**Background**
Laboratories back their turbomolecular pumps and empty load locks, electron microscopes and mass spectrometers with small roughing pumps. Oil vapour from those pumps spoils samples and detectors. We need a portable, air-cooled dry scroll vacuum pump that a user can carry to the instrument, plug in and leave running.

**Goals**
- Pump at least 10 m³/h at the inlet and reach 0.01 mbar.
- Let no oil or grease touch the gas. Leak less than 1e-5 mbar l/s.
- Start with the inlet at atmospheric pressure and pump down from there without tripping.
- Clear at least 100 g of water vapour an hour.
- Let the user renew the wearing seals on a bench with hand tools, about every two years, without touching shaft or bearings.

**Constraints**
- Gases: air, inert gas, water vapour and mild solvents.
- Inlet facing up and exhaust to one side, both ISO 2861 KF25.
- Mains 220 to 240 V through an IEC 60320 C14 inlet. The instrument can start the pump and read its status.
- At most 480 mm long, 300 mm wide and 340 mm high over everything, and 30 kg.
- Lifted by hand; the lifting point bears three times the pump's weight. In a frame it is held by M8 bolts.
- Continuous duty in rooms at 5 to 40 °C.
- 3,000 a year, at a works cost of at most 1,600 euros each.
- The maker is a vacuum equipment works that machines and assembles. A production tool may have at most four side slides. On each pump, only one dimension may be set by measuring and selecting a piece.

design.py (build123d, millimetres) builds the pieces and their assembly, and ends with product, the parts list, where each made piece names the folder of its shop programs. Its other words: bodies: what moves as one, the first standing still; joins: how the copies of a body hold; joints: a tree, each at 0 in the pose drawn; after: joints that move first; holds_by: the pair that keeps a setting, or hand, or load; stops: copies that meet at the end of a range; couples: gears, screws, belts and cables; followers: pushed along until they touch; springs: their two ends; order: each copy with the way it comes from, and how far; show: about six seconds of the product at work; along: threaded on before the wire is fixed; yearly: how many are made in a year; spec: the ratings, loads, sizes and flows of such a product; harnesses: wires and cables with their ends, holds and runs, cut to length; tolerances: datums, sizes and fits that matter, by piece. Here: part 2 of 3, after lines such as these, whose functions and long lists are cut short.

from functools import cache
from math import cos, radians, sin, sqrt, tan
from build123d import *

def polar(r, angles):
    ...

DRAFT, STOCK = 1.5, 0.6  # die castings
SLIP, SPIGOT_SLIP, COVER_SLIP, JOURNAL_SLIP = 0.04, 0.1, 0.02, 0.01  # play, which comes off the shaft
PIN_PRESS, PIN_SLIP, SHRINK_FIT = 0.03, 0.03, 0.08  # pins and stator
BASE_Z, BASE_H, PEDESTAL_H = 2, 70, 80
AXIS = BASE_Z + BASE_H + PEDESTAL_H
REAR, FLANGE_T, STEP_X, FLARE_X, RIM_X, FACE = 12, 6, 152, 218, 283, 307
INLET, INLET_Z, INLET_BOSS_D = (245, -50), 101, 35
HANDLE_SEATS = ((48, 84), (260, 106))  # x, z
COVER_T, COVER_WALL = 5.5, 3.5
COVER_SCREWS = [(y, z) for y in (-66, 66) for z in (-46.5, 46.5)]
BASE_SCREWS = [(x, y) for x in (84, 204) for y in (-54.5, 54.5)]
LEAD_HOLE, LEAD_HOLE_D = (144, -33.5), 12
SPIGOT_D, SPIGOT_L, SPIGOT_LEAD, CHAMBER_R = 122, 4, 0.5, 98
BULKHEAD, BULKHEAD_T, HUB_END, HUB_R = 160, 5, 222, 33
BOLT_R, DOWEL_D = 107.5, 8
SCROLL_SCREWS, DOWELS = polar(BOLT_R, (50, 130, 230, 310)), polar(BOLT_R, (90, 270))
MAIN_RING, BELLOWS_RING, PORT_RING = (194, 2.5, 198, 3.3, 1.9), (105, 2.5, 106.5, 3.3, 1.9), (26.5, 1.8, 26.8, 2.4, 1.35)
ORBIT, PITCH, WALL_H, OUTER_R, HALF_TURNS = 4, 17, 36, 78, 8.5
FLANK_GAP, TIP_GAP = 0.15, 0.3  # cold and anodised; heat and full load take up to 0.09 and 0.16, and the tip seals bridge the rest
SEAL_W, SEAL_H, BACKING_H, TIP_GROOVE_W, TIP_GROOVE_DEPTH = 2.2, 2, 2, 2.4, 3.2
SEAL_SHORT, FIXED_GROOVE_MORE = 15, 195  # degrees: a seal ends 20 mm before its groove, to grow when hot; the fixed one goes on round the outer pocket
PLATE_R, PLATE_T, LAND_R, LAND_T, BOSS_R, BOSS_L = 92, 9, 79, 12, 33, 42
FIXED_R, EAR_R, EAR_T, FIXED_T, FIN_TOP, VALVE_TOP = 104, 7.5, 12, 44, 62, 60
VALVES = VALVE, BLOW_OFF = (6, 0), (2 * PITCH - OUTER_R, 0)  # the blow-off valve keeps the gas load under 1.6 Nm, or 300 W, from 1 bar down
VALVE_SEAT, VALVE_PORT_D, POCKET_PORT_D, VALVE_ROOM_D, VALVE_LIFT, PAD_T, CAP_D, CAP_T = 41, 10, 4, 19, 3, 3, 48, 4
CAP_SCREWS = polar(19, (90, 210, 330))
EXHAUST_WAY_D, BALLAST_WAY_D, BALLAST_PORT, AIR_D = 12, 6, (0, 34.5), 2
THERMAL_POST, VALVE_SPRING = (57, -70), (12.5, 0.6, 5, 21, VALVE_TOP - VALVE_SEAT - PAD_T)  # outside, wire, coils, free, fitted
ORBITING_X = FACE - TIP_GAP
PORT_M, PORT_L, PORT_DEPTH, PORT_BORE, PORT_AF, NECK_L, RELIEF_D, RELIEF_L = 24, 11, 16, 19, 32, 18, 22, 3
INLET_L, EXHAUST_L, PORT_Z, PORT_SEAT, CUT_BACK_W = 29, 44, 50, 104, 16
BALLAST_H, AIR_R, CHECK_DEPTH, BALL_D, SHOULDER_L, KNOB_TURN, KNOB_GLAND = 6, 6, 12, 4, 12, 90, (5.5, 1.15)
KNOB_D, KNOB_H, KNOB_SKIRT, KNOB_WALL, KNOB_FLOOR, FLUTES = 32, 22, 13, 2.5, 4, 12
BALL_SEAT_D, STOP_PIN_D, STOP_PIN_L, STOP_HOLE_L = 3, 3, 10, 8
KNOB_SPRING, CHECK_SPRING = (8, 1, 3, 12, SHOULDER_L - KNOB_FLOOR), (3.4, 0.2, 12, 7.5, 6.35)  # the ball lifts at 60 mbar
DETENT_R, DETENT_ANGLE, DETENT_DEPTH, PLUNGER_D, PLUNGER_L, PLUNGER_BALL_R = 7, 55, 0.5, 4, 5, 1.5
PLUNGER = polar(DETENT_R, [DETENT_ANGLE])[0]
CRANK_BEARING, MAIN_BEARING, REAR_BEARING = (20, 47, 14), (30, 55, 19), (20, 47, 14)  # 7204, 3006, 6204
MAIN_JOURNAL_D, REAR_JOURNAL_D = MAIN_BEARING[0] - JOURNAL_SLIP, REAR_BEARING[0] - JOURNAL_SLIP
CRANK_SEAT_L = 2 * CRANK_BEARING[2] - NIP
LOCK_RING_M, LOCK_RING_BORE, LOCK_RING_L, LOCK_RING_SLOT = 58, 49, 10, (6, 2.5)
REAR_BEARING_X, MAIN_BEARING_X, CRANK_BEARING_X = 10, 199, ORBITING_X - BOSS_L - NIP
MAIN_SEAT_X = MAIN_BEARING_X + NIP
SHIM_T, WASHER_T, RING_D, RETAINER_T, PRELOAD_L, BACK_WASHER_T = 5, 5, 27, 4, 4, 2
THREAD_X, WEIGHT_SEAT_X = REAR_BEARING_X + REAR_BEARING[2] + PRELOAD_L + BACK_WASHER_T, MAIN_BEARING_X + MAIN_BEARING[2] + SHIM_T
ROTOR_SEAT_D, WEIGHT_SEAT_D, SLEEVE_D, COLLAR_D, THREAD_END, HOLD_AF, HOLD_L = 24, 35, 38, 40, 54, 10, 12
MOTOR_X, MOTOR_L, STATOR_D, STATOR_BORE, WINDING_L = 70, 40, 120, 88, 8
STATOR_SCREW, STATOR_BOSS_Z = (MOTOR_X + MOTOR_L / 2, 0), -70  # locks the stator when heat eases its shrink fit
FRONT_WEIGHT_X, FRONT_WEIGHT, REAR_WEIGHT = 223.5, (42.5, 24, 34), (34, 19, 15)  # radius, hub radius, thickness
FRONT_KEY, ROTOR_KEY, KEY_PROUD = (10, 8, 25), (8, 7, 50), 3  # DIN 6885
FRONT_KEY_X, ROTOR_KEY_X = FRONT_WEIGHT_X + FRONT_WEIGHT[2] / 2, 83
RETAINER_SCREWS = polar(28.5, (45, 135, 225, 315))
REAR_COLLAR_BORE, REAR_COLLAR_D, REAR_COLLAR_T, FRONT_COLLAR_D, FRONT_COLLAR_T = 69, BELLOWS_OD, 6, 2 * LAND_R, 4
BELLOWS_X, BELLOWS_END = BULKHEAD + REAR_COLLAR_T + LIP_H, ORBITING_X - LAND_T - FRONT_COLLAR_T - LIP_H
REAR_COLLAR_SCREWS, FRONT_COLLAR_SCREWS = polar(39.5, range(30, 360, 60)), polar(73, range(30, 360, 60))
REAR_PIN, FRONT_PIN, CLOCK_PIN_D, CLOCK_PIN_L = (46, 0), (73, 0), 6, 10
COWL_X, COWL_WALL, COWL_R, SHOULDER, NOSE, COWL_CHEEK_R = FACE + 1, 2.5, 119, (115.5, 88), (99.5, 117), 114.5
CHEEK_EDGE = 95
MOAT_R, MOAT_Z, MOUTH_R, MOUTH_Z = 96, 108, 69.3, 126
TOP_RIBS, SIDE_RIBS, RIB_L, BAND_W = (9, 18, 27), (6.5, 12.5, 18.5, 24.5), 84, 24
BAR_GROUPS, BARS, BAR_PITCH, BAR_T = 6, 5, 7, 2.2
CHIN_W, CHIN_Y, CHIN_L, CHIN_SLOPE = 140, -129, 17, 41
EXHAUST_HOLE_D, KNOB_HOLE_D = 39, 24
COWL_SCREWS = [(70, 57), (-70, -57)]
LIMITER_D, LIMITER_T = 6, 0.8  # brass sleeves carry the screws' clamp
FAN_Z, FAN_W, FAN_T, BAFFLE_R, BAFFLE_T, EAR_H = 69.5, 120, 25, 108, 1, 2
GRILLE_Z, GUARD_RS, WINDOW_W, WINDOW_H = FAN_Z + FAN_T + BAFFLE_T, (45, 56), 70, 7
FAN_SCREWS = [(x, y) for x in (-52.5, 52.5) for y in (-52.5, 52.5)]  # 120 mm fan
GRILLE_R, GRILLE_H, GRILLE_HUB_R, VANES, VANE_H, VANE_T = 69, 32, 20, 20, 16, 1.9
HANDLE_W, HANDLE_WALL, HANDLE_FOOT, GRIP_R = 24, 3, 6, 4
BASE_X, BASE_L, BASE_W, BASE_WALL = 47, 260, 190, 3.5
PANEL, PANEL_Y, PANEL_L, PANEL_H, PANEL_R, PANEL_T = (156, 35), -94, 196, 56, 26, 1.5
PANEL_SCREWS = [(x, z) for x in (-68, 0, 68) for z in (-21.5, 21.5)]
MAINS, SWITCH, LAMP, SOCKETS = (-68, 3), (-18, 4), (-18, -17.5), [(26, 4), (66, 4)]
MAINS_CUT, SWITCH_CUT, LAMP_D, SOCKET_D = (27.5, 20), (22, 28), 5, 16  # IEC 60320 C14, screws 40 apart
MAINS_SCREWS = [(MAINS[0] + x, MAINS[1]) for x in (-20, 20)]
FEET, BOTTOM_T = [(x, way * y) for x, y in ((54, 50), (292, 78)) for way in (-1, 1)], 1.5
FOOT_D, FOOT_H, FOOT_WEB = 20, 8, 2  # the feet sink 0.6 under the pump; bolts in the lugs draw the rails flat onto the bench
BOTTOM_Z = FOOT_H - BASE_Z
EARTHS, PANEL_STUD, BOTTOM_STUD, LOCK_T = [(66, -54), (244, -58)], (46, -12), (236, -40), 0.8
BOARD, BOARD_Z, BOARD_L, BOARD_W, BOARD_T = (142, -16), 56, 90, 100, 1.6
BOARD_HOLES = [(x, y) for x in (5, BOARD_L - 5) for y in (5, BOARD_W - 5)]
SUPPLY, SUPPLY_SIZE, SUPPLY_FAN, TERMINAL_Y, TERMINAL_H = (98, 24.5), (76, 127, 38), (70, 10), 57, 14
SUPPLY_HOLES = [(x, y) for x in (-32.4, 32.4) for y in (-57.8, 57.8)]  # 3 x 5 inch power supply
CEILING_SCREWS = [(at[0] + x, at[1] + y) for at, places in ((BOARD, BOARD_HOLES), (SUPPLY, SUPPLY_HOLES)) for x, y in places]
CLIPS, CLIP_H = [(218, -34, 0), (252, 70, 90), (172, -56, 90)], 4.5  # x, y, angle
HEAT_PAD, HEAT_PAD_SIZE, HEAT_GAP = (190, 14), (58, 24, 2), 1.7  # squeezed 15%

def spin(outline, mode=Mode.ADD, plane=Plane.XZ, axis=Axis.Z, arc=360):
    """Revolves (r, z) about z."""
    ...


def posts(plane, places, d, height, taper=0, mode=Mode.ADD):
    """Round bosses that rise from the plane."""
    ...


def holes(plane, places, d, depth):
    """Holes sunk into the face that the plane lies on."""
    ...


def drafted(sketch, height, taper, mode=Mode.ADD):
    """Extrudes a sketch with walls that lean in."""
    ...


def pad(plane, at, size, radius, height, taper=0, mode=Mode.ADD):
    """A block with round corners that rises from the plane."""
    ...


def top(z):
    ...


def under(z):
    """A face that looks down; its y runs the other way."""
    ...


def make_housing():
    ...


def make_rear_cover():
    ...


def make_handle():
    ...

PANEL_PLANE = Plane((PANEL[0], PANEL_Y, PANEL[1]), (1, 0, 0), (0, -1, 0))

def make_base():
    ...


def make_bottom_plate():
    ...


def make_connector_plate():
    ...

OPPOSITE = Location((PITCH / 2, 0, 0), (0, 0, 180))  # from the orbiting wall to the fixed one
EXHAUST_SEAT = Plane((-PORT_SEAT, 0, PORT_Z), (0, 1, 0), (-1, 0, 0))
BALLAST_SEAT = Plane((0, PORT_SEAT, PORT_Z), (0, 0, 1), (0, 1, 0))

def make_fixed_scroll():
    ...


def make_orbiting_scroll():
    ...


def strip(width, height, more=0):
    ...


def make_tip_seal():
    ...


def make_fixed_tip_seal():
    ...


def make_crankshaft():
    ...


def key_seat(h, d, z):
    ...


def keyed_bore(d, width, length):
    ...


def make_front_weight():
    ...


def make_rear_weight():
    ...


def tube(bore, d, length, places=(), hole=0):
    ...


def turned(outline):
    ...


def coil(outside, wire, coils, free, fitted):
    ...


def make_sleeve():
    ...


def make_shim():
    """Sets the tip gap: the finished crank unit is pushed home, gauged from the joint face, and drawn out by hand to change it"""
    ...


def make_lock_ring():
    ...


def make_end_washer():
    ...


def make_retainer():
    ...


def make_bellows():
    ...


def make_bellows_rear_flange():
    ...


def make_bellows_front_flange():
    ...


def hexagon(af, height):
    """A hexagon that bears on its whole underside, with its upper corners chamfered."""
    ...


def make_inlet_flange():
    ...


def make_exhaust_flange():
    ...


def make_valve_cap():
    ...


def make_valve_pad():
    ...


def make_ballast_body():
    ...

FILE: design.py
def make_knob():
    r, skirt = KNOB_D / 2, KNOB_H - KNOB_SKIRT
    with BuildPart() as part:
        spin([(2.6, 0), (9.8, 0), (10.2, KNOB_H - KNOB_WALL), (r - 3.2, KNOB_H - KNOB_WALL), (r - 3, skirt), (r, skirt), (r - 0.3, KNOB_H - 1), (r - 1.3, KNOB_H),
              (8.1, KNOB_H), (7.8, KNOB_FLOOR), (2.6, KNOB_FLOOR)])
        posts(top(skirt), polar(r + 1.2, range(15, 360, 360 // FLUTES)), 4.4, KNOB_SKIRT, -1, Mode.SUBTRACT)
        holes(top(KNOB_FLOOR), polar(AIR_R, [-KNOB_TURN]), AIR_D, KNOB_FLOOR)  # air hole
        with BuildSketch() as slot:  # the stop pin runs in this slot
            SlotArc(Edge.make_circle(AIR_R, start_angle=180 - KNOB_TURN + 1, end_angle=179), STOP_PIN_D + 0.3)
        drafted(slot.sketch, KNOB_FLOOR, -0.6, Mode.SUBTRACT)
        with Locations(*[(*at, DETENT_DEPTH - PLUNGER_BALL_R) for at in polar(DETENT_R, (DETENT_ANGLE, DETENT_ANGLE - KNOB_TURN))]):
            Sphere(PLUNGER_BALL_R, rotation=(0, 90, 0), mode=Mode.SUBTRACT)  # it clicks at shut and open
    return part.part


@cache
def cowl_body(inset):
    """The cowl as a solid, so much inside its skin."""
    moat, mouth = MOAT_Z - inset, MOUTH_R + COWL_WALL - inset
    nose = NOSE[1] - 2.1 * inset
    with BuildPart() as part:
        with BuildSketch(Plane.XZ) as section:
            Polygon((0, 0), (COWL_R - inset, 0), (SHOULDER[0] - inset, SHOULDER[1] - inset / 4), (NOSE[0] + 0.1 * inset, nose), (MOAT_R + 0.8 * inset + 0.3, nose),
                    (MOAT_R + 0.8 * inset, moat), (mouth + 0.5, moat), (mouth, MOUTH_Z), (0, MOUTH_Z), align=None)
            fillet(section.vertices().sort_by_distance((*SHOULDER, 0))[0], 30 - inset)
        revolve()
        with BuildPart(mode=Mode.INTERSECT):  # sunken cheeks
            posts(Plane.XY, [(0, 0)], 2 * (COWL_CHEEK_R - inset), MOUTH_Z, 1.05)
            pad(Plane.XY, (0, 0), (2 * (CHEEK_EDGE - inset), 3 * COWL_R), 10, MOUTH_Z, DRAFT)
        with BuildPart():  # the chin leads air into the base
            pad(Plane.XY, (0, CHIN_Y + 35), (CHIN_W - 2 * inset, 70 - 2 * inset), 20 - inset, 80, 2)
            split(bisect_by=Plane((0, CHIN_Y, CHIN_L), z_dir=(0, -cos(radians(CHIN_SLOPE)), sin(radians(CHIN_SLOPE)))).offset(-inset), keep=Keep.BOTTOM)
    return part.part


def cowl_rib(r, sink):
    """A rib on the +x side that sinks into the skin toward the nose."""
    with BuildPart() as part:
        with BuildSketch():
            Polygon((r - 1.5, -4), (r + 2.8, -1.7), (r + 2.8, 1.7), (r - 1.5, 4), align=None)
        extrude(amount=RIB_L, dir=(-sink, 0, RIB_L))
    return part.part


def make_cowl():
    port_z, post_z, boss_z = FACE + PORT_Z - COWL_X, FACE + FIN_TOP - COWL_X, GRILLE_Z + EAR_H
    with BuildPart() as part:
        add(cowl_body(0))
        with Locations(*[Rot(0, 0, 90 + way * a) for a in TOP_RIBS for way in (-1, 1)]):
            add(cowl_rib(COWL_R, 5.8))
        with Locations(*[Rot(0, 0, side + way * a) for a in SIDE_RIBS for way in (-1, 1) for side in (0, 180)]):
            add(cowl_rib(COWL_CHEEK_R, 3.4))
        with BuildPart():  # a raised band along each side
            spin([(100, 0), (COWL_CHEEK_R + 1.5, 0), (COWL_CHEEK_R - 0.8, 92.5), (NOSE[0] + 1, NOSE[1] - 1), (NOSE[0] - 1, NOSE[1] - 1)])
            pad(Plane.XY, (0, 0), (260, BAND_W), 3, NOSE[1], 1, Mode.INTERSECT)
        add(cowl_body(COWL_WALL), mode=Mode.SUBTRACT)
        # groups of bars across the moat, with vent slots between them
        with BuildPart(mode=Mode.PRIVATE) as bar:
            pad(top(MOAT_Z - 1), (84, 0), (27, BAR_T), 0.5, MOUTH_Z - MOAT_Z, 0.7)
            split(bisect_by=Plane((MOAT_R, 0, NOSE[1] - 1), z_dir=(1, 0, 3.5)), keep=Keep.BOTTOM)
        with PolarLocations(0, BAR_GROUPS, 30), GridLocations(0, BAR_PITCH, 1, BARS):
            add(bar.part)
        with BuildSketch(top(MOAT_Z)), PolarLocations(84, BAR_GROUPS, 30), GridLocations(0, BAR_PITCH, 1, BARS - 1):
            SlotOverall(20, 4)
        extrude(amount=-COWL_WALL, mode=Mode.SUBTRACT)
        # wells for the two screws; bosses for the fan
        posts(top(post_z), COWL_SCREWS, 13.5, MOAT_Z - post_z - 1, -1)
        posts(top(post_z + COWL_WALL), COWL_SCREWS, 9.5, NOSE[1] - post_z, -1, Mode.SUBTRACT)
        holes(top(post_z + COWL_WALL), COWL_SCREWS, LIMITER_D + 0.2, COWL_WALL)
        posts(top(boss_z), FAN_SCREWS, 7.5, MOAT_Z - boss_z - 1, -1)
        posts(top(boss_z), FAN_SCREWS, 2.8, 8.5, 0.5, Mode.SUBTRACT)
        holes(Plane((-COWL_R, 0, port_z), z_dir=(-1, 0, 0)), [(0, 0)], EXHAUST_HOLE_D, 20)
        holes(Plane((0, COWL_R, port_z), z_dir=(0, 1, 0)), [(0, 0)], KNOB_HOLE_D, 20)
    return part.part


def make_grille():
    root, hub = GRILLE_H - VANE_H, GRILLE_HUB_R
    with BuildPart() as part:
        with BuildSketch():  # ears in front of the fan's corners
            for x, y in FAN_SCREWS:
                SlotCenterPoint((0.9 * x, 0.9 * y), (x, y), 11)
            Circle(GRILLE_R - 1, mode=Mode.SUBTRACT)
        extrude(amount=EAR_H)
        holes(top(EAR_H), FAN_SCREWS, 4, EAR_H)
        spin([(GRILLE_R - 2.2, 0), (GRILLE_R + 0.5, 0), (GRILLE_R, GRILLE_H), (GRILLE_R - 2.2, GRILLE_H), (GRILLE_R - 2.5, root)])
        for angle in (0, 90):  # windows join the cowl's vent slots to the fan's intake
            pad(Plane.XY.rotated((0, 0, angle)), (0, 0), (3 * GRILLE_R, WINDOW_W), 2, WINDOW_H, 5, Mode.SUBTRACT)
        for r in GUARD_RS:  # rings behind the vanes keep fingers from the fan
            spin([(r - 0.9, root), (r + 0.9, root), (r + 0.8, root + 3), (r - 0.8, root + 3)])
        with BuildPart(mode=Mode.PRIVATE) as vane:
            with BuildSketch(top(root)) as curve:
                SlotArc(Edge.make_three_point_arc((hub - 2, 0), (46, -2), (66, -15.5)), VANE_T)
            drafted(curve.sketch, VANE_H - 0.5, 0.8)
        with PolarLocations(0, VANES):
            add(vane.part)
        spin([(0, root), (hub + 0.3, root), (hub, GRILLE_H), (hub - 1, GRILLE_H + 1), (0, GRILLE_H + 1)])
        posts(top(root), [(0, 0)], 2 * hub - 4.4, VANE_H - 1.5, 1, Mode.SUBTRACT)
    return part.part


def make_fan_baffle():
    with BuildPart() as part:  # parts the fan's intake from its pressure side
        add(tube(FAN_W - 4, 2 * BAFFLE_R, BAFFLE_T, FAN_SCREWS, 4))
        holes(top(BAFFLE_T), COWL_SCREWS, 16, BAFFLE_T)
    return part.part


def make_controller():
    with BuildPart() as part:
        Box(BOARD_L, BOARD_W, BOARD_T, align=(Align.MIN, Align.MAX, Align.MIN))
        holes(under(0), BOARD_HOLES, 3.2, BOARD_T)
    return part.part


# Bought parts
def screw(m, length, head_d, head_h, dome=0.4):
    with BuildPart() as part:
        spin([(0, -length), (m / 2, -length), (m / 2, 0), (head_d / 2, 0), (head_d / 2, head_h), (0, head_h)])
        fillet(part.edges().sort_by(Axis.Z)[-1], dome)
        with BuildSketch(top(head_h)):
            RegularPolygon(0.4 * m, 6)
        extrude(amount=-head_h / 2, mode=Mode.SUBTRACT)
    return part.part


def cap_screw(m, length):
    return screw(m, length, 1.5 * m + 1, m)


def countersunk(m, length):
    return turned([(0, -length), (m / 2, -length), (m / 2, -0.62 * m), (1.12 * m, 0), (0.35 * m, 0), (0.35 * m, -0.4 * m), (0, -0.4 * m)])


def nut(m, af, height):
    with BuildPart() as part:
        add(hexagon(af, height))
        holes(top(height), [(0, 0)], m, height)
    return part.part


def pin(d, length):
    return turned([(0, 0), (0.4 * d, 0), (d / 2, d / 10), (d / 2, length - d / 10), (0.4 * d, length), (0, length)])


def key(w, h, length):
    with BuildPart() as part:
        with BuildSketch():
            SlotOverall(length, w)
        extrude(amount=h)
    return part.part


def bearing(bore, d, width):
    return tube(bore, bore + 8.6, width), tube(bore + 9.2, d, width)  # two plain rings, without balls and seals


def make_stator():
    a, b = STATOR_BORE / 2, (STATOR_D + SHRINK_FIT) / 2
    return turned([(a, 0), (a + 1, 0), (a + 1, -WINDING_L), (57, -WINDING_L), (57, 0), (b, 0), (b, MOTOR_L), (57, MOTOR_L), (57, MOTOR_L + WINDING_L),
                   (a + 1, MOTOR_L + WINDING_L), (a + 1, MOTOR_L), (a, MOTOR_L)])


def make_rotor():
    with BuildPart() as part:
        posts(Plane.XY, [(0, 0)], STATOR_BORE - 1.6, MOTOR_L)
        keyed_bore(ROTOR_SEAT_D, ROTOR_KEY[0], MOTOR_L)
    return part.part


def make_fan_frame():
    with BuildPart() as part:
        pad(Plane.XY, (0, 0), (FAN_W, FAN_W), 6, FAN_T)
        holes(top(FAN_T), [(0, 0)], FAN_W - 4, FAN_T)
        holes(top(FAN_T), FAN_SCREWS, 4.3, FAN_T)
        with BuildSketch():
            Circle(21)
            Rectangle(FAN_W, 5)
            Rectangle(5, FAN_W)
        extrude(amount=3)
        posts(Plane.XY, [(0, 0)], 10, 18)
    return part.part


def make_fan_impeller():
    with BuildPart() as part:
        with PolarLocations(36, 7), Locations((0, 0, 14)):
            Box(38, 26, 1.2, rotation=(-40, 0, 0))
        spin([(5.05, 4), (21, 4), (21, 24), (0, 24), (0, 18.05), (5.05, 18.05)])
    return part.part


def make_mains_inlet():
    with BuildPart() as part:  # IEC 60320 C14
        with BuildSketch() as flange:
            Polygon((27, 0), (14, 12), (-14, 12), (-27, 0), (-14, -12), (14, -12), align=None)
            fillet(flange.vertices(), 4)
        extrude(amount=4)
        pad(under(0), (0, 0), [s - 0.4 for s in MAINS_CUT], 2, 16)
        with BuildSketch(top(4)):
            Polygon((12.2, 8.2), (-12.2, 8.2), (-12.2, -3.5), (-7.5, -8.2), (7.5, -8.2), (12.2, -3.5), align=None)
        extrude(amount=-17, mode=Mode.SUBTRACT)
        with Locations((-7, 2, -7), (7, 2, -7), (0, -2, -6)):
            Box(2, 4, 16)
        with Locations((-20, 0, 4), (20, 0, 4)):
            CounterSinkHole(1.7, 3.4, counter_sink_angle=90)
    return part.part


def make_switch_body():
    with BuildPart() as part:
        pad(Plane.XY, (0, 0), (25, 31), 1, 2)
        pad(under(0), (0, 0), [s - 0.2 for s in SWITCH_CUT], 0.5, 18)
        pad(under(-PANEL_T), (0, 0), (8, SWITCH_CUT[1] + 1), 1.5, 5, 10)  # snap wedges
        pad(top(-6), (0, 0), (19, 25), 0.5, 8, mode=Mode.SUBTRACT)
    return part.part


def make_rocker():
    with BuildPart() as part:
        with BuildSketch(Plane.YZ):
            Polygon((-11.5, -2), (11.5, -2), (11, 7), (0, 4), (-11.5, 3), align=None)
        extrude(amount=9.45, both=True)
    return part.part


def make_lamp():
    r = LAMP_D / 2
    return turned([(0, -12), (r - 0.3, -12), (r - 0.3, -6), (r + 0.4, -PANEL_T), (r, -PANEL_T), (r, 0), (3, 0), (3, 1), (1.5, 2), (0, 2)])


def make_socket_shell():
    with BuildPart() as part:
        spin([(6.5, -10), (SOCKET_D / 2, -10), (SOCKET_D / 2, 0), (10, 0), (10, 2), (9, 2), (9, 9), (8, 9), (8, 2), (6.5, 2)])
        pad(Plane.XY, (0, 10.5), (5, 4), 0.5, 7)  # latch and its thumb tab
        pad(top(5), (0, 12), (12, 1.6), 0.5, 8)
    return part.part


def make_socket_insert():
    with BuildPart() as part:
        spin([(0, -11), (7.2, -11), (7.2, -10), (6.5, -10), (6.5, 2), (8, 2), (8, 9), (8.8, 9), (8.8, 10.5), (0, 10.5)])
        holes(top(10.5), polar(4, (0, 180, 270)), 1.6, 8)
    return part.part


def make_inlet_screen():
    with BuildPart() as part:  # its mesh is drawn coarse
        posts(Plane.XY, [(0, 0)], 22, 0.5)
        with GridLocations(2.8, 2.8, 7, 7):
            Box(2.4, 2.4, 2, mode=Mode.SUBTRACT)
        add(tube(PORT_BORE + 0.5, 22.3, PORT_DEPTH - PORT_L - 0.3))  # lies in the port under the flange, and lifts out by its stem
        posts(Plane.XY, [(0, 0)], 3, PORT_DEPTH + 8)
    return part.part


def make_heat_pad():
    with BuildPart() as part:
        pad(Plane.XY, (0, 0), HEAT_PAD_SIZE[:2], 4, HEAT_PAD_SIZE[2])
    return part.part


def make_power_supply():
    width, length, height = SUPPLY_SIZE
    with BuildPart() as part:
        pad(Plane.XY, (0, 0), (width, length), 2, 2)
        pad(Plane.XY, (0, 0), (width, length - 24), 1, height)
        pad(top(height), (0, 0), (SUPPLY_FAN[0], SUPPLY_FAN[0]), 4, SUPPLY_FAN[1])
        holes(top(height + SUPPLY_FAN[1]), [(0, 0)], SUPPLY_FAN[0] - 3, 2)
        pad(Plane.XY, (0, TERMINAL_Y), (50, 12), 1, TERMINAL_H)
        holes(top(2), SUPPLY_HOLES, 3.4, 2)
    return part.part


def make_cable_clip():
    with BuildPart() as part:
        pad(Plane.XY, (0, 0), (14, 14), 2, 1.5)
        with Locations(Location((0, 3, CLIP_H), (90, 0, 0))):
            add(tube(3, 7, 6))
    return part.part


def on_axis(x, y=0, z=0, back=False):
    """A place whose z runs along the shaft, forward or back."""
    return Plane((x, y, AXIS + z), (0, 1, 0), (-1 if back else 1, 0, 0)).location


def on_crank(x, y=0, z=0, back=False):
    return on_axis(x, y, z + ORBIT, back)


def in_base(x, y, z):
    """A place in the base whose z runs down."""
    return Location((x, y, BASE_Z + z), (180, 0, 0))


def on_panel(x, y, z=PANEL_T):
    return Pos(0, 0, BASE_Z) * PANEL_PLANE.location * Pos(x, y, z)


PORT_X, BALLAST_Z = FACE + PORT_Z, AXIS + PORT_SEAT
KNOB_Z, CHECK_Z = BALLAST_Z + BALLAST_H, BALLAST_Z - PORT_L
BALL_Z = CHECK_Z + CHECK_DEPTH - sqrt(BALL_D**2 - BALL_SEAT_D**2) / 2
CHECK_SEAT, FAN_PLUG = CHECK_Z + 3, [FACE + 25, 55, AXIS - 100]
EARTH_SEATS = [*[in_base(*at, BOARD_Z) for at in EARTHS], on_panel(*PANEL_STUD, -1) * Rot(180, 0, 0), Pos(*BOTTOM_STUD, FOOT_H + BOTTOM_T)]

if __name__ == "__main__":
    crank_inner, crank_outer = bearing(*CRANK_BEARING)
    main_inner, main_outer = bearing(*MAIN_BEARING)
    rear_inner, rear_outer = bearing(*REAR_BEARING)
    main_ring, bellows_ring, port_ring = (Torus((inside + cord) / 2, cord / 2) for _, cord, inside, *_ in (MAIN_RING, BELLOWS_RING, PORT_RING))
    pan_screw, board_screw, backing_depth = screw(4, 8, 8, 3.1, 1.8), screw(3, 8, 5.6, 2.4, 1.3), (SEAL_H + TIP_GROOVE_DEPTH + TIP_GAP - BACKING_H) / 2
    set_screw = turned([(0, -10), (2.4, -10), (3, -9.4), (3, 0), (0, 0)])
    foot = turned([(2.2, 0), (FOOT_D / 2, 0), (FOOT_D / 2 - 0.5, FOOT_H), (4.2, FOOT_H), (4.2, FOOT_WEB), (2.2, FOOT_WEB)])
    limiter = turned([(2.15, -COWL_WALL), (LIMITER_D / 2, -COWL_WALL), (LIMITER_D / 2, 0), (4.5, 0), (4.5, LIMITER_T), (2.15, LIMITER_T)])
    plunger = turned([(0, -PLUNGER_L), (PLUNGER_D / 2, -PLUNGER_L), (PLUNGER_D / 2, 0), (PLUNGER_BALL_R + 0.02, 0), (PLUNGER_BALL_R + 0.02, -3), (0, -3)])
    grommet = turned([(4, -2), (6, -2), (7, 0), (6, 0), (6, BASE_WALL), (8, BASE_WALL), (8, BASE_WALL + 1.5), (4, BASE_WALL + 1.5)])
    thermal_switch = turned([(0, -6), (2, -6), (2, 0), (8, 0), (8, 8), (0, 8)])
    inlet, exhaust, ballast = Pos(*INLET, AXIS + INLET_Z), on_axis(FACE) * EXHAUST_SEAT.location, Pos(PORT_X, 0, BALLAST_Z)
    caps, sunk = [on_axis(FACE + VALVE_TOP, *at) for at in VALVES], MAIN_RING[-1] / 2
    pin_end, land = on_crank(CRANK_BEARING_X + 2 * CRANK_BEARING[2]), ORBITING_X - LAND_T
    crank_seats = [on_crank(CRANK_BEARING_X + k * CRANK_BEARING[2]) for k in (0, 1)]
    assembly = Compound(children=[
        Pos(0, 0, AXIS) * make_housing(),  # Housing-1
        on_axis(0) * make_rear_cover(),  # Rear cover-1
        *[on_axis(REAR - COVER_T, *at, back=True) * screw(5, 12, 9.5, 2.75, 2.4) for at in COVER_SCREWS],  # Cover screw
        Pos(0, 0, AXIS) * make_handle(),  # Handle-1
        *[Pos(x, 0, AXIS + z + HANDLE_FOOT) * cap_screw(6, 14) for x, z in HANDLE_SEATS],  # Handle screw
        on_axis(MOTOR_X) * make_stator(),  # Motor stator-1
        on_axis(MOTOR_X) * make_rotor(),  # Motor rotor-1
        on_axis(0) * make_crankshaft(),  # Crankshaft-1
        on_axis(0) * key_seat(FRONT_KEY[1], WEIGHT_SEAT_D, FRONT_KEY_X) * key(*FRONT_KEY),  # Weight key-1
        on_axis(0) * key_seat(ROTOR_KEY[1], ROTOR_SEAT_D, ROTOR_KEY_X) * key(*ROTOR_KEY),  # Rotor key-1
        on_axis(FRONT_WEIGHT_X) * make_front_weight(),  # Front weight-1
        *[Location((x, 0, AXIS - r - 10), (180, 0, 0)) * set_screw for x, r in ((FRONT_KEY_X, WEIGHT_SEAT_D / 2 + KEY_PROUD), (STATOR_SCREW[0], (STATOR_D + SHRINK_FIT) / 2))],  # Set screw
        on_axis(MOTOR_X - REAR_WEIGHT[2]) * make_rear_weight(),  # Rear weight-1
        on_axis(MOTOR_X - REAR_WEIGHT[2], back=True) * nut(24, 36, 12),  # Shaft nut-1
        on_axis(MOTOR_X + MOTOR_L) * make_sleeve(),  # Sleeve-1
        on_axis(MAIN_BEARING_X) * main_inner,  # Main bearing inner-1
        on_axis(MAIN_BEARING_X) * main_outer,  # Main bearing outer-1
        on_axis(MAIN_BEARING_X - LOCK_RING_L) * make_lock_ring(),  # Lock ring-1
        on_axis(REAR_BEARING_X) * rear_inner,  # Rear bearing inner-1
        on_axis(REAR_BEARING_X) * rear_outer,  # Rear bearing outer-1
        on_axis(REAR_BEARING_X + REAR_BEARING[2]) * tube(20.5, RING_D, PRELOAD_L),  # Preload spring-1
        on_axis(THREAD_X, back=True) * tube(20.1, 28, BACK_WASHER_T),  # Support washer-1
        *[at * crank_inner for at in crank_seats],  # Crank bearing inner
        *[at * crank_outer for at in crank_seats],  # Crank bearing outer
        on_axis(WEIGHT_SEAT_X - SHIM_T) * make_shim(),  # Shim-1
        pin_end * make_end_washer(),  # End washer-1
        pin_end * Pos(0, 0, WASHER_T) * countersunk(6, 16),  # End screw-1
        on_crank(CRANK_BEARING_X, back=True) * make_retainer(),  # Retainer-1
        *[on_crank(CRANK_BEARING_X - RETAINER_T, *at, back=True) * countersunk(4, 12) for at in RETAINER_SCREWS],  # Retainer screw
        on_axis(BULKHEAD) * make_bellows_rear_flange(),  # Bellows rear flange-1
        on_axis(BELLOWS_X) * make_bellows(),  # Bellows-1
        on_crank(land, back=True) * make_bellows_front_flange(),  # Bellows front flange-1
        *[at * pin(CLOCK_PIN_D, CLOCK_PIN_L) for at in (on_axis(BULKHEAD - BULKHEAD_T, *REAR_PIN), on_crank(land - FRONT_COLLAR_T, *FRONT_PIN))],  # Bellows pin
        *[at * bellows_ring for at in (on_axis(BULKHEAD + sunk), on_crank(land + sunk))],  # Bellows O-ring
        *[on_axis(BULKHEAD - BULKHEAD_T, *at, back=True) * cap_screw(5, 12) for at in REAR_COLLAR_SCREWS],  # Bulkhead screw
        *[on_crank(land - FRONT_COLLAR_T, *at, back=True) * cap_screw(4, 10) for at in FRONT_COLLAR_SCREWS],  # Vented screw
        on_crank(ORBITING_X) * make_orbiting_scroll(),  # Orbiting scroll-1
        on_axis(FACE) * make_fixed_scroll(),  # Fixed scroll-1
        on_crank(FACE + WALL_H - SEAL_H) * make_tip_seal(),  # Tip seal-1
        on_axis(ORBITING_X) * OPPOSITE * make_fixed_tip_seal(),  # Fixed tip seal-1
        on_crank(FACE + WALL_H - backing_depth - BACKING_H) * strip(TIP_GROOVE_W, BACKING_H),  # Seal backing-1
        on_axis(ORBITING_X + backing_depth) * OPPOSITE * strip(TIP_GROOVE_W, BACKING_H, FIXED_GROOVE_MORE),  # Fixed seal backing-1
        on_axis(FACE + sunk) * main_ring,  # Main O-ring-1
        *[on_axis(FACE - 12, *at) * pin(DOWEL_D, 20) for at in DOWELS],  # Dowel
        *[on_axis(FACE + EAR_T, *at) * cap_screw(8, 25) for at in SCROLL_SCREWS],  # Scroll screw
        *[on_axis(FACE + VALVE_SEAT, *at) * make_valve_pad() for at in VALVES],  # Valve pad
        *[on_axis(FACE + VALVE_SEAT + PAD_T, *at) * coil(*VALVE_SPRING) for at in VALVES],  # Valve spring
        *[cap * make_valve_cap() for cap in caps],  # Valve cap
        *[cap * Pos(*at, CAP_T) * screw(4, 10, 7.6, 2.2, 1.9) for cap in caps for at in CAP_SCREWS],  # Cap screw
        inlet * make_inlet_flange(),  # Inlet flange-1
        inlet * Pos(0, 0, -PORT_DEPTH) * make_inlet_screen(),  # Inlet screen-1
        exhaust * make_exhaust_flange(),  # Exhaust flange-1
        *[at * Pos(0, 0, -PORT_RING[-1] / 2) * port_ring for at in (inlet, exhaust, ballast, *caps)],  # Port O-ring
        ballast * make_ballast_body(),  # Ballast body-1
        Pos(PORT_X + AIR_R, 0, BALL_Z) * Sphere(BALL_D / 2),  # Check ball-1
        Pos(PORT_X + AIR_R, 0, CHECK_SEAT) * coil(*CHECK_SPRING),  # Check spring-1
        Pos(PORT_X + AIR_R, 0, CHECK_Z) * tube(AIR_D, 6, 3),  # Hollow screw-1
        Pos(PORT_X + AIR_R, 0, KNOB_Z - 0.57) * Torus(2, 0.75),  # Knob O-ring-1
        Pos(PORT_X - AIR_R, 0, KNOB_Z + KNOB_FLOOR - STOP_PIN_L) * pin(STOP_PIN_D, STOP_PIN_L),  # Stop pin-1
        ballast * Pos(*PLUNGER, BALLAST_H) * plunger,  # Detent body-1
        ballast * Pos(*PLUNGER, BALLAST_H + DETENT_DEPTH - PLUNGER_BALL_R) * Sphere(PLUNGER_BALL_R),  # Detent ball-1
        Pos(PORT_X, 0, KNOB_Z) * make_knob(),  # Knob-1
        Pos(PORT_X, 0, KNOB_Z + KNOB_FLOOR) * coil(*KNOB_SPRING),  # Knob spring-1
        Pos(PORT_X, 0, KNOB_Z) * turned([(0, -6), (2, -6), (2, 0), (2.5, 0), (2.5, SHOULDER_L), (4.5, SHOULDER_L), (4.5, SHOULDER_L + 4), (0, SHOULDER_L + 4)]),  # Shoulder screw-1
        on_axis(FACE + FIN_TOP, *THERMAL_POST) * thermal_switch,  # Thermal switch-1
        on_axis(COWL_X) * make_cowl(),  # Cowl-1
        *[on_axis(FACE + FIN_TOP + COWL_WALL, *at) * limiter for at in COWL_SCREWS],  # Cowl sleeve
        *[on_axis(FACE + FIN_TOP + COWL_WALL + LIMITER_T, *at) * cap_screw(4, 12) for at in COWL_SCREWS],  # Cowl screw
        on_axis(COWL_X + GRILLE_Z) * make_grille(),  # Grille-1
        on_axis(COWL_X + FAN_Z + FAN_T) * make_fan_baffle(),  # Fan baffle-1
        on_axis(COWL_X + FAN_Z) * make_fan_frame(),  # Fan frame-1
        on_axis(COWL_X + FAN_Z) * make_fan_impeller(),  # Fan impeller-1
        *[on_axis(COWL_X + FAN_Z, *at, back=True) * screw(3.5, 35, 6.7, 2.6, 1.5) for at in FAN_SCREWS],  # Fan screw
        Pos(0, 0, BASE_Z) * make_base(),  # Base-1
        *[in_base(*at, BASE_H - BASE_WALL) * cap_screw(6, 16) for at in BASE_SCREWS],  # Base screw
        in_base(*LEAD_HOLE, BASE_H) * grommet,  # Grommet-1
        Pos(*HEAT_PAD, BASE_Z + BOARD_Z) * make_heat_pad(),  # Thermal pad-1
        in_base(*BOARD, BOARD_Z) * make_controller(),  # Controller-1
        *[in_base(*at, BOARD_Z - BOARD_T) * board_screw for at in CEILING_SCREWS[:4]],  # Board screw
        in_base(*SUPPLY, BOARD_Z) * make_power_supply(),  # Power supply-1
        *[in_base(*at, BOARD_Z - 2) * board_screw for at in CEILING_SCREWS[4:]],  # Supply screw
        *[in_base(x, y, BASE_H - BASE_WALL) * Rot(0, 0, angle) * make_cable_clip() for x, y, angle in CLIPS],  # Cable clip
        *[at * tube(4.3, 8, LOCK_T) for at in EARTH_SEATS],  # Earth washer
        *[at * Pos(0, 0, LOCK_T) * pan_screw for at in EARTH_SEATS[:2]],  # Earth screw
        *[at * Pos(0, 0, LOCK_T) * nut(4, 7, 3.2) for at in EARTH_SEATS[2:]],  # Earth nut
        EARTH_SEATS[2] * turned([(0, -1), (2.75, -1), (2.75, 0), (2, 0), (2, 8), (0, 8)]),  # Weld stud-1
        Pos(*BOTTOM_STUD, FOOT_H) * turned([(0, 0), (2, 0), (2, 10), (0, 10)]),  # Clinch stud-1
        on_panel(0, 0, 0) * make_connector_plate(),  # Connector plate-1
        *[on_panel(*at) * pan_screw for at in PANEL_SCREWS],  # Plate screw
        on_panel(*MAINS) * make_mains_inlet(),  # Mains inlet-1
        *[on_panel(*at, PANEL_T + 4) * countersunk(3, 10) for at in MAINS_SCREWS],  # Inlet screw
        *[on_panel(*at, -2.4) * Rot(0, 0, 30) * nut(3, 5.5, 2.4) for at in MAINS_SCREWS],  # Inlet nut
        on_panel(*SWITCH) * make_switch_body(),  # Switch body-1
        on_panel(*SWITCH) * make_rocker(),  # Switch rocker-1
        on_panel(*LAMP) * make_lamp(),  # Lamp-1
        *[on_panel(*at) * make_socket_shell() for at in SOCKETS],  # Socket shell
        *[on_panel(*at) * make_socket_insert() for at in SOCKETS],  # Socket insert
        *[on_panel(*at, -3) * nut(SOCKET_D, 19, 3) for at in SOCKETS],  # Socket nut
        Pos(0, 0, FOOT_H) * make_bottom_plate(),  # Bottom plate-1
        *[in_base(*at, BOTTOM_Z) * foot for at in FEET],  # Foot
        *[in_base(*at, BOTTOM_Z - FOOT_WEB) * screw(4, 10, 7.6, 2.2, 1.9) for at in FEET],  # Foot screw
    ])


def made(name, material, finish, **more):
    return {name: {"folder": name.lower().replace(" ", "_"), "material": material, "finish": finish, **more}}


def bought(name, finish, material, **more):
    return {"bought": name, "finish": finish, "material": material, **more}


def thread(male, d, pitch, start, end):
    return {"male": male, "d": d, "pitch": pitch, "from": start, "to": end}


def end(on, by, at, out, **more):
    return {"on": on, "by": by, "at": list(at), "out": out, **more}


def on_board(ref, **more):
    return {"board": "Controller-1", "ref": ref, **more}


def clip(k, along):
    return {"by": f"Cable clip-{k}", "at": [*CLIPS[k - 1][:2], BASE_Z + BASE_H - BASE_WALL - CLIP_H], "along": along}


def behind(at, depth, rise=0):
    return on_panel(at[0], at[1] + rise, PANEL_T - depth).position


def earth(on, seat, out):
    """The ring lies between lock washer and nut or head, with no room drawn for its thickness"""
    face = Plane(EARTH_SEATS[seat]).offset(LOCK_T)
    return end(on, "ring M4", face.origin, out, row=list(face.z_dir))


def terminal(x):
    return end("Power supply-1", "ferrule", in_base(SUPPLY[0] + x, SUPPLY[1] - TERMINAL_Y, BOARD_Z - TERMINAL_H).position, DOWN, row=BACK, pitch=8)


def copies(name, count):
    return [f"{name}-{k + 1}" for k in range(count)]


def put(names, way, travel):
    return {"put": [names] if isinstance(names, str) else names, "from": way, "travel": travel}


def each(names, way, travel):
    return [put(name, way, travel) for name in names]


FRONT, BACK, UP, DOWN, NEAR, FAR = [1, 0, 0], [-1, 0, 0], [0, 0, 1], [0, 0, -1], [0, -1, 0], [0, 1, 0]
GREY, STAINLESS = "#c4c4c6 paint", "stainless steel"
MOTOR = "frameless permanent-magnet motor 120 x 40, three-phase 48 V 400 W 1800 rpm, with a 130 C winding thermostat and leads"
DETENT, SPONGE = "ball plunger 4 x 5, smooth, 3 to 6 N", "FKM sponge strip 2.4 x 2"
FAN, ROCKER, SOCKET = "fan 120 x 25, 12 V 4 W", "rocker switch, two-pole, 250 V 16 A, 22 x 28", "round latching signal socket, 3 pins, M16"
PADS = [(1, "exhaust valve", "pad", VALVE[0]), (2, "blow-off valve", "blow-off pad", BLOW_OFF[0])]
SHANK = [thread(True, PORT_M, 1.5, [0, 0, -RELIEF_L], [0, 0, -PORT_L])]
MAIN_SEAT = [MAIN_BEARING_X + MAIN_BEARING[2] / 2, 0, 0]
MAIN_JOURNAL, REAR_JOURNAL = [MAIN_JOURNAL_D / 2, 0, MAIN_SEAT[0]], [REAR_JOURNAL_D / 2, 0, REAR_BEARING_X + REAR_BEARING[2] / 2]

product = {
    "name": "Bellows-sealed dry scroll vacuum pump",
    "yearly": 3000,
    "pieces": {
        **made("Housing", "aluminium A380", GREY, threads=[thread(False, PORT_M, 1.5, [*INLET, INLET_Z], [*INLET, INLET_Z - 13]),
                                                           thread(False, LOCK_RING_M, 1.5, [MAIN_BEARING_X - LOCK_RING_L, 0, 0], [MAIN_SEAT_X - RELIEF_L, 0, 0])]),
        **made("Rear cover", "aluminium A380", GREY),
        **made("Handle", "aluminium A380", GREY),
        **made("Base", "aluminium A380", GREY),
        **made("Bottom plate", "galvanised steel DX51D", "zinc steel"),
        **made("Connector plate", "aluminium 5052-H32", GREY),
        **made("Fixed scroll", "aluminium 6061-T6", "dark grey anodised aluminium",
               threads=[thread(False, PORT_M, 1.5, seat.origin, seat.offset(-13).origin) for seat in (EXHAUST_SEAT, BALLAST_SEAT)]),
        **made("Orbiting scroll", "aluminium 6061-T6", "dark grey anodised aluminium"),
        **made("Tip seal", "PTFE slideway liner", "dark grey plastic"),
        **made("Fixed tip seal", "PTFE slideway liner", "dark grey plastic"),
        **made("Crankshaft", "alloy steel 42CrMo4", "blackened steel"),
        **made("Front weight", "sintered steel", "blackened steel"),
        **made("Rear weight", "sintered steel", "blackened steel"),
        **made("Sleeve", "mild steel S235", "blackened steel"),
        **made("Shim", "steel C45", "blackened steel"),
        **made("Lock ring", "mild steel S235", "blackened steel", threads=[thread(True, LOCK_RING_M, 1.5, [0, 0, 0], [0, 0, LOCK_RING_L])]),
        **made("End washer", "steel C45", "blackened steel"),
        **made("Retainer", "stainless steel 304", STAINLESS),
        **made("Bellows", "stainless steel 316L", STAINLESS),
        **made("Bellows rear flange", "stainless steel 316L", STAINLESS),
        **made("Bellows front flange", "stainless steel 316L", STAINLESS),
        **made("Inlet flange", "stainless steel 304", STAINLESS, threads=SHANK),
        **made("Exhaust flange", "stainless steel 304", STAINLESS, threads=SHANK),
        **made("Valve cap", "aluminium 6061-T6", "anodised aluminium"),
        **made("Valve pad", "rubber FKM", "black rubber"),
        **made("Valve spring", "stainless steel 304", STAINLESS),
        **made("Ballast body", "stainless steel 304", STAINLESS, threads=SHANK),
        **made("Check spring", "stainless steel 304", STAINLESS),
        **made("Knob spring", "stainless steel 304", STAINLESS),
        **made("Knob", "acetal (POM)", "black plastic"),
        **made("Cowl", "PC-ABS V0", "#e01b22 plastic"),
        **made("Grille", "PC-ABS V0", "#d4d6da paint"),
        **made("Fan baffle", "aluminium 5052-H32", "aluminium"),

        **made("Controller", "FR4", "green plastic"),
        "Motor stator": bought(MOTOR, "steel", "steel", grams=1900),
        "Motor rotor": bought(MOTOR, "steel", "steel", grams=1650),
        **{f"Main bearing {ring}": bought("double-row angular contact ball bearing 3006 C4, sealed, 30 x 55 x 19", "steel", "steel") for ring in ("inner", "outer")},
        **{f"Crank bearing {ring}": bought("angular contact ball bearing 7204, sealed, paired back to back with play CC, 20 x 47 x 14", "steel", "steel") for ring in ("inner", "outer")},
        **{f"Rear bearing {ring}": bought("deep groove ball bearing 6204 C4, sealed, 20 x 47 x 14", "steel", "steel") for ring in ("inner", "outer")},
        "Preload spring": bought("wave spring 27 x 20.5, free 7, 130 N at 4", "steel", "spring steel", grams=8),  # drawn as a plain ring at its fitted length
        "Support washer": bought("support washer DIN 988 S 20 x 28 x 2", "steel", "steel"),
        "Weight key": bought("parallel key DIN 6885 A 10 x 8 x 25", "steel", "steel"),
        "Rotor key": bought("parallel key DIN 6885 A 8 x 7 x 50", "steel", "steel"),
        "Main O-ring": bought("ORING {}x{}".format(*MAIN_RING), "black rubber", "rubber FKM"),
        "Bellows O-ring": bought("ORING {}x{}".format(*BELLOWS_RING), "black rubber", "rubber FKM"),
        "Port O-ring": bought("ORING {}x{}".format(*PORT_RING), "black rubber", "rubber FKM"),
        "Knob O-ring": bought("ORING 2.5x1.5", "black rubber", "rubber FKM"),
        "Seal backing": bought(f"{SPONGE}, 1.2 m", "black rubber", "foam"),
        "Fixed seal backing": bought(f"{SPONGE}, 1.5 m", "black rubber", "foam"),
        **{f"Detent {part}": bought(DETENT, STAINLESS, STAINLESS) for part in ("body", "ball")},
        "Cowl sleeve": bought("headed compression limiter for M4, 6 x 2.5", "brass", "brass"),
        "Check ball": bought("FKM valve ball, 4 mm", "black rubber", "rubber FKM"),
        "Hollow screw": bought("slotted orifice screw M6 x 3, bore 2", STAINLESS, STAINLESS, threads=[thread(True, 6, 1, [0, 0, 0], [0, 0, 3])]),
        "Shoulder screw": bought("shoulder screw 5 x 12, M4", "blackened steel", STAINLESS, threads=[thread(True, 4, 0.7, [0, 0, 0], [0, 0, -6])]),
        "Thermal switch": bought("thermal switch 90 C, normally closed, M4 stud, with 4.8 mm tabs", "black plastic", "brass", grams=8,
                                 threads=[thread(True, 4, 0.7, [0, 0, 0], [0, 0, -6])]),
        "Fan frame": bought(FAN, "black plastic", "PBT-GF30", grams=120),
        "Fan impeller": bought(FAN, "black plastic", "PBT-GF30", grams=50),
        "Power supply": bought("enclosed power supply, 230 V AC to 48 V DC 500 W to 50 C, with its own fan, fuse and filter, 127 x 76 x 48", "aluminium", "aluminium", grams=540),
        "Earth washer": bought("serrated lock washer DIN 6798 A 4.3", "zinc steel", "spring steel"),
        "Weld stud": bought("weld stud ISO 13918 PT M4 x 8", "aluminium", "aluminium 5052-H32", threads=[thread(True, 4, 0.7, [0, 0, 0], [0, 0, 8])]),
        "Cable clip": bought("self-adhesive cable clip, 3 mm", "black plastic", "PA6"),
        "Mains inlet": bought("mains inlet IEC 60320 C14, 250 V 10 A", "black plastic", "PA6", grams=12),
        "Switch body": bought(ROCKER, "black plastic", "PA6", grams=12),
        "Switch rocker": bought(ROCKER, "black plastic", "PA6", grams=2),
        "Lamp": bought("snap-in LED panel lamp 5 mm, green, 2 V 10 mA, with leads", "#1d5c3a plastic", "PC", grams=1),
        "Socket shell": bought(SOCKET, "chrome", "zinc", threads=[thread(True, SOCKET_D, 1, [0, 0, 0], [0, 0, -10])]),
        "Socket insert": bought(SOCKET, "black plastic", "PA6"),
        "Socket nut": bought("panel nut M16 x 1", "chrome", "brass", threads=[thread(False, SOCKET_D, 1, [0, 0, 0], [0, 0, 3])]),
        "Inlet screen": bought("stainless mesh strainer 22 x 5, with stem", STAINLESS, "stainless steel 316"),
        "Grommet": bought("rubber grommet 12 x 8", "black rubber", "rubber"),
        "Thermal pad": bought("self-adhesive insulating thermal pad 58 x 24 x 2", "grey rubber", "silicone"),
        "Foot": bought("rubber foot 20 x 8 with steel washer", "black rubber", "rubber"),
        "Vented screw": bought("ISO4762 M4x10", STAINLESS, STAINLESS),  # bought with a vent drilled through it
        "Inlet screw": bought("ISO10642 M3x10", "brass", "brass"),
        **{name: {"bought": size, "finish": STAINLESS} for name, size in {
            "Cover screw": "ISO7380 M5x12", "Handle screw": "ISO4762 M6x14", "Set screw": "ISO4026 M6x10", "Shaft nut": "ISO4035 M24x1.5",
            "End screw": "ISO10642 M6x16", "Retainer screw": "ISO10642 M4x12", "Bulkhead screw": "ISO4762 M5x12", "Dowel": "ISO2338 8x20",
            "Scroll screw": "ISO4762 M8x25", "Cap screw": "ISO7380 M4x10", "Stop pin": "ISO2338 3x10", "Cowl screw": "ISO4762 M4x12",
            "Fan screw": "TAPPING 3.5x35", "Base screw": "ISO4762 M6x16", "Board screw": "ISO7045 M3x8", "Supply screw": "ISO7045 M3x8",
            "Earth screw": "ISO7045 M4x8", "Earth nut": "ISO4032 M4", "Clinch stud": "STUD M4x10", "Bellows pin": "ISO2338 6x10",
            "Plate screw": "ISO7045 M4x8", "Inlet nut": "ISO4032 M3", "Foot screw": "ISO7380 M4x10"}.items()},
    },
    "tolerances": {  # the chain from the rear bearing to the dowels, which sets the flank gap
        "Crankshaft": {"datums": [[MAIN_JOURNAL_D / 2 + 1, 0, WEIGHT_SEAT_X], MAIN_JOURNAL, REAR_JOURNAL],
                       "features": [{"at": MAIN_JOURNAL, "size": "h5"}, {"at": REAR_JOURNAL, "size": "h5"},
                                    {"at": [CRANK_BEARING[0] / 2, ORBIT, CRANK_BEARING_X + CRANK_BEARING[2]], "size": "h5", "position": 0.02}]},
        "Housing": {"datums": [[FACE, CHAMBER_R + 2, 0], MAIN_SEAT, [FACE - 5, *DOWELS[0]]],
                    "features": [{"at": MAIN_SEAT, "size": "JS6"}, {"at": [REAR + SPIGOT_L / 2, SPIGOT_D / 2, 0], "size": "H6", "position": 0.04}]},
        "Rear cover": {"features": [{"at": [(SPIGOT_D - COVER_SLIP) / 2, 0, REAR + SPIGOT_L / 2], "size": "js6"},
                                    {"at": [0, 0, REAR_JOURNAL[2]], "size": "JS6", "position": 0.025}]},
        "Orbiting scroll": {"features": [{"at": [0, 0, CRANK_SEAT_L / 2 - BOSS_L], "size": "JS6"}]},
    },
    "bodies": {
        "frame": ["Housing-1"],
        "crank": ["Crankshaft-1", "Motor rotor-1", "Weight key-1", "Rotor key-1", "Front weight-1", "Set screw-1", "Rear weight-1", "Shaft nut-1", "Sleeve-1",
                  "Main bearing inner-1", "Rear bearing inner-1", "Preload spring-1", "Support washer-1", "Shim-1", *copies("Crank bearing inner", 2), "End washer-1", "End screw-1"],
        "scroll": ["Orbiting scroll-1", "Seal backing-1", "Tip seal-1", "Retainer-1", "Bellows front flange-1", "Bellows O-ring-2", *copies("Crank bearing outer", 2),
                   "Bellows pin-2", *copies("Retainer screw", 4), *copies("Vented screw", 6)],
        "impeller": ["Fan impeller-1"], "pad": ["Valve pad-1"], "blow-off pad": ["Valve pad-2"], "ball": ["Check ball-1"],
        "knob": ["Knob-1"], "detent": ["Detent ball-1"], "rocker": ["Switch rocker-1"],
    },
    "joins": [  # thread locker on shaft nut, lock ring, end, set, retainer, hollow and shoulder screws is not listed
        ["Motor stator-1", "Housing-1", "press"], ["Main bearing outer-1", "Housing-1", "press"], ["Rear bearing outer-1", "Rear cover-1", "press"],
        ["Stop pin-1", "Ballast body-1", "press"], ["Detent body-1", "Ballast body-1", "press"],
        ["Bellows pin-1", "Bellows rear flange-1", "press"], ["Bellows pin-2", "Bellows front flange-1", "press"],
        *[[dowel, "Housing-1", "press"] for dowel in copies("Dowel", 2)],
        *[[ring, "Orbiting scroll-1", "press"] for ring in copies("Crank bearing outer", 2)],
        ["Bellows-1", "Bellows rear flange-1", "weld"],  # laser welded; so is its front end, which is listed under springs as it lies on another body
        ["Switch body-1", "Connector plate-1", "snap"], ["Lamp-1", "Connector plate-1", "snap"],
        ["Weld stud-1", "Connector plate-1", "weld"], ["Clinch stud-1", "Bottom plate-1", "press"],
        *[[name, "Base-1", "glue"] for name in ["Thermal pad-1", *copies("Cable clip", 3)]],
    ],
    "joints": [
        {"name": "motor", "type": "hinge", "on": "frame", "moves": "crank", "at": [MAIN_BEARING_X, 0, AXIS], "axis": FRONT},
        {"name": "orbit", "type": "hinge", "on": "crank", "moves": "scroll", "at": [CRANK_BEARING_X, 0, AXIS + ORBIT], "axis": FRONT},
        {"name": "fan", "type": "hinge", "on": "frame", "moves": "impeller", "at": [COWL_X + FAN_Z, 0, AXIS], "axis": FRONT},
        *[{"name": name, "type": "slide", "on": "frame", "moves": body, "at": [FACE + VALVE_SEAT, y, AXIS], "axis": FRONT, "range": [0, VALVE_LIFT], "holds_by": "load"}
          for k, name, body, y in PADS],
        {"name": "check valve", "type": "slide", "on": "frame", "moves": "ball", "at": [PORT_X + AIR_R, 0, BALL_Z], "axis": DOWN,
         "range": [0, 1.5], "holds_by": "load"},  # the spring balances the full flow within this lift
        {"name": "ballast", "type": "hinge", "on": "frame", "moves": "knob", "at": [PORT_X, 0, KNOB_Z], "axis": UP, "range": [0, KNOB_TURN],
         "holds_by": ["Knob O-ring-1", "Knob-1"]},
        {"name": "click", "type": "slide", "on": "frame", "moves": "detent", "at": [PORT_X + PLUNGER[0], PLUNGER[1], KNOB_Z], "axis": DOWN, "range": [0, DETENT_DEPTH]},
        {"name": "switch", "type": "hinge", "on": "frame", "moves": "rocker", "at": on_panel(*SWITCH).position, "axis": BACK, "range": [0, 18],
         "holds_by": ["Switch body-1", "Switch rocker-1"]},
    ],
    # There are no teeth: the bellows bends but doesn't twist, and so keeps the scroll from turning
    "couples": [{"follows": "orbit", "drive": "motor", "ratio": -1, "between": ["Bellows front flange-1", "Bellows-1"]}],
    "followers": [{"joint": "click", "between": ["Detent ball-1", "Knob-1"], "toward": -1}],
    "stops": [
        *[{"joint": name, "at": 0, "between": [f"Valve pad-{k}", "Fixed scroll-1"]} for k, name, body, y in PADS],
        *[{"joint": name, "at": VALVE_LIFT, "between": [f"Valve pad-{k}", f"Valve cap-{k}"]} for k, name, body, y in PADS],
        {"joint": "check valve", "at": 0, "between": ["Check ball-1", "Ballast body-1"]},
        *[{"joint": "ballast", "at": angle, "between": ["Knob-1", "Stop pin-1"]} for angle in (0, KNOB_TURN)],
    ],
    "springs": [
        {"copy": "Bellows-1", "from": ["frame", [BELLOWS_X, 0, AXIS]], "to": ["scroll", [BELLOWS_END, 0, AXIS + ORBIT]]},
        *[{"copy": f"Valve spring-{k}", "from": [body, [FACE + VALVE_SEAT + PAD_T, y, AXIS]], "to": ["frame", [FACE + VALVE_TOP, y, AXIS]]} for k, name, body, y in PADS],
        {"copy": "Check spring-1", "from": ["frame", [PORT_X + AIR_R, 0, CHECK_SEAT]], "to": ["ball", [PORT_X + AIR_R, 0, CHECK_SEAT + CHECK_SPRING[-1]]]},
        {"copy": "Knob spring-1", "from": ["knob", [PORT_X, 0, KNOB_Z + KNOB_FLOOR]], "to": ["frame", [PORT_X, 0, KNOB_Z + SHOULDER_L]]},
    ],
    "harnesses": [
        {"name": "Mains", "after": "Plate screw-1",
         "ends": {"inlet": end("Mains inlet-1", "spade 4.8", behind(MAINS, 16, 4), FAR, row=FRONT, pitch=14),
                  "switch": end("Switch body-1", "spade 6.3", behind(SWITCH, 18, 7), FAR, row=BACK, pitch=11)},
         "runs": [["inlet", 70, [113, -53, 46], "switch"]],
         "wires": [["L", "inlet.1", "switch.1", "0.75 mm2 brown", 2.5], ["N", "inlet.2", "switch.2", "0.75 mm2 blue", 2.5]]},
        {"name": "Switched mains", "after": "Plate screw-1",
         "ends": {"switch": end("Switch body-1", "spade 6.3", behind(SWITCH, 18, -7), FAR, row=BACK, pitch=11), "supply": terminal(-13)},
         "runs": [["switch", 85, [120, -48, 24], [96, -38, 22], "supply"]],
         "wires": [["L switched", "switch.1", "supply.2", "0.75 mm2 brown", 2.5], ["N switched", "switch.2", "supply.1", "0.75 mm2 blue", 2.5]]},
        {"name": "Earth", "after": "Plate screw-1",
         "ends": {"inlet": end("Mains inlet-1", "spade 4.8", behind(MAINS, 16, -5), FAR),
                  "stud": earth("Earth screw-1", 0, FRONT), "supply": terminal(-1)},
         "runs": [["inlet", 65, [96, -52, 38], [94, -50, 54], "stud"], ["stud", 85, [102, -48, 50], [106, -44, 32], "supply"]],
         "wires": [["PE", "stud.1", f"{to}.1", "0.75 mm2 green-yellow"] for to in ("inlet", "supply")]},
        {"name": "Bonding", "after": "Plate screw-1",
         "ends": {"base": earth("Earth screw-2", 1, NEAR), "panel": earth("Weld stud-1", 2, FRONT), "bottom": earth("Clinch stud-1", 3, FRONT)},
         "runs": [["base", 65, [244, -81, 46], [234, -83, 26], "panel"], ["base", 120, [254, -78, 44], [272, -56, 20], "bottom"]],
         "wires": [["PE", "base.1", f"{to}.1", "0.75 mm2 green-yellow"] for to in ("panel", "bottom")]},
        {"name": "48 V", "after": "Earth screw-1",
         "ends": {"supply": terminal(14), "board": on_board("J1", out=NEAR)},
         "runs": [["supply", 80, [126, -32, 27], [150, -34, 38], "board"]],
         "wires": [["+48V", "supply.2", "board.1", "1.5 mm2 red", 10], ["GND", "supply.1", "board.2", "1.5 mm2 black", 10]]},
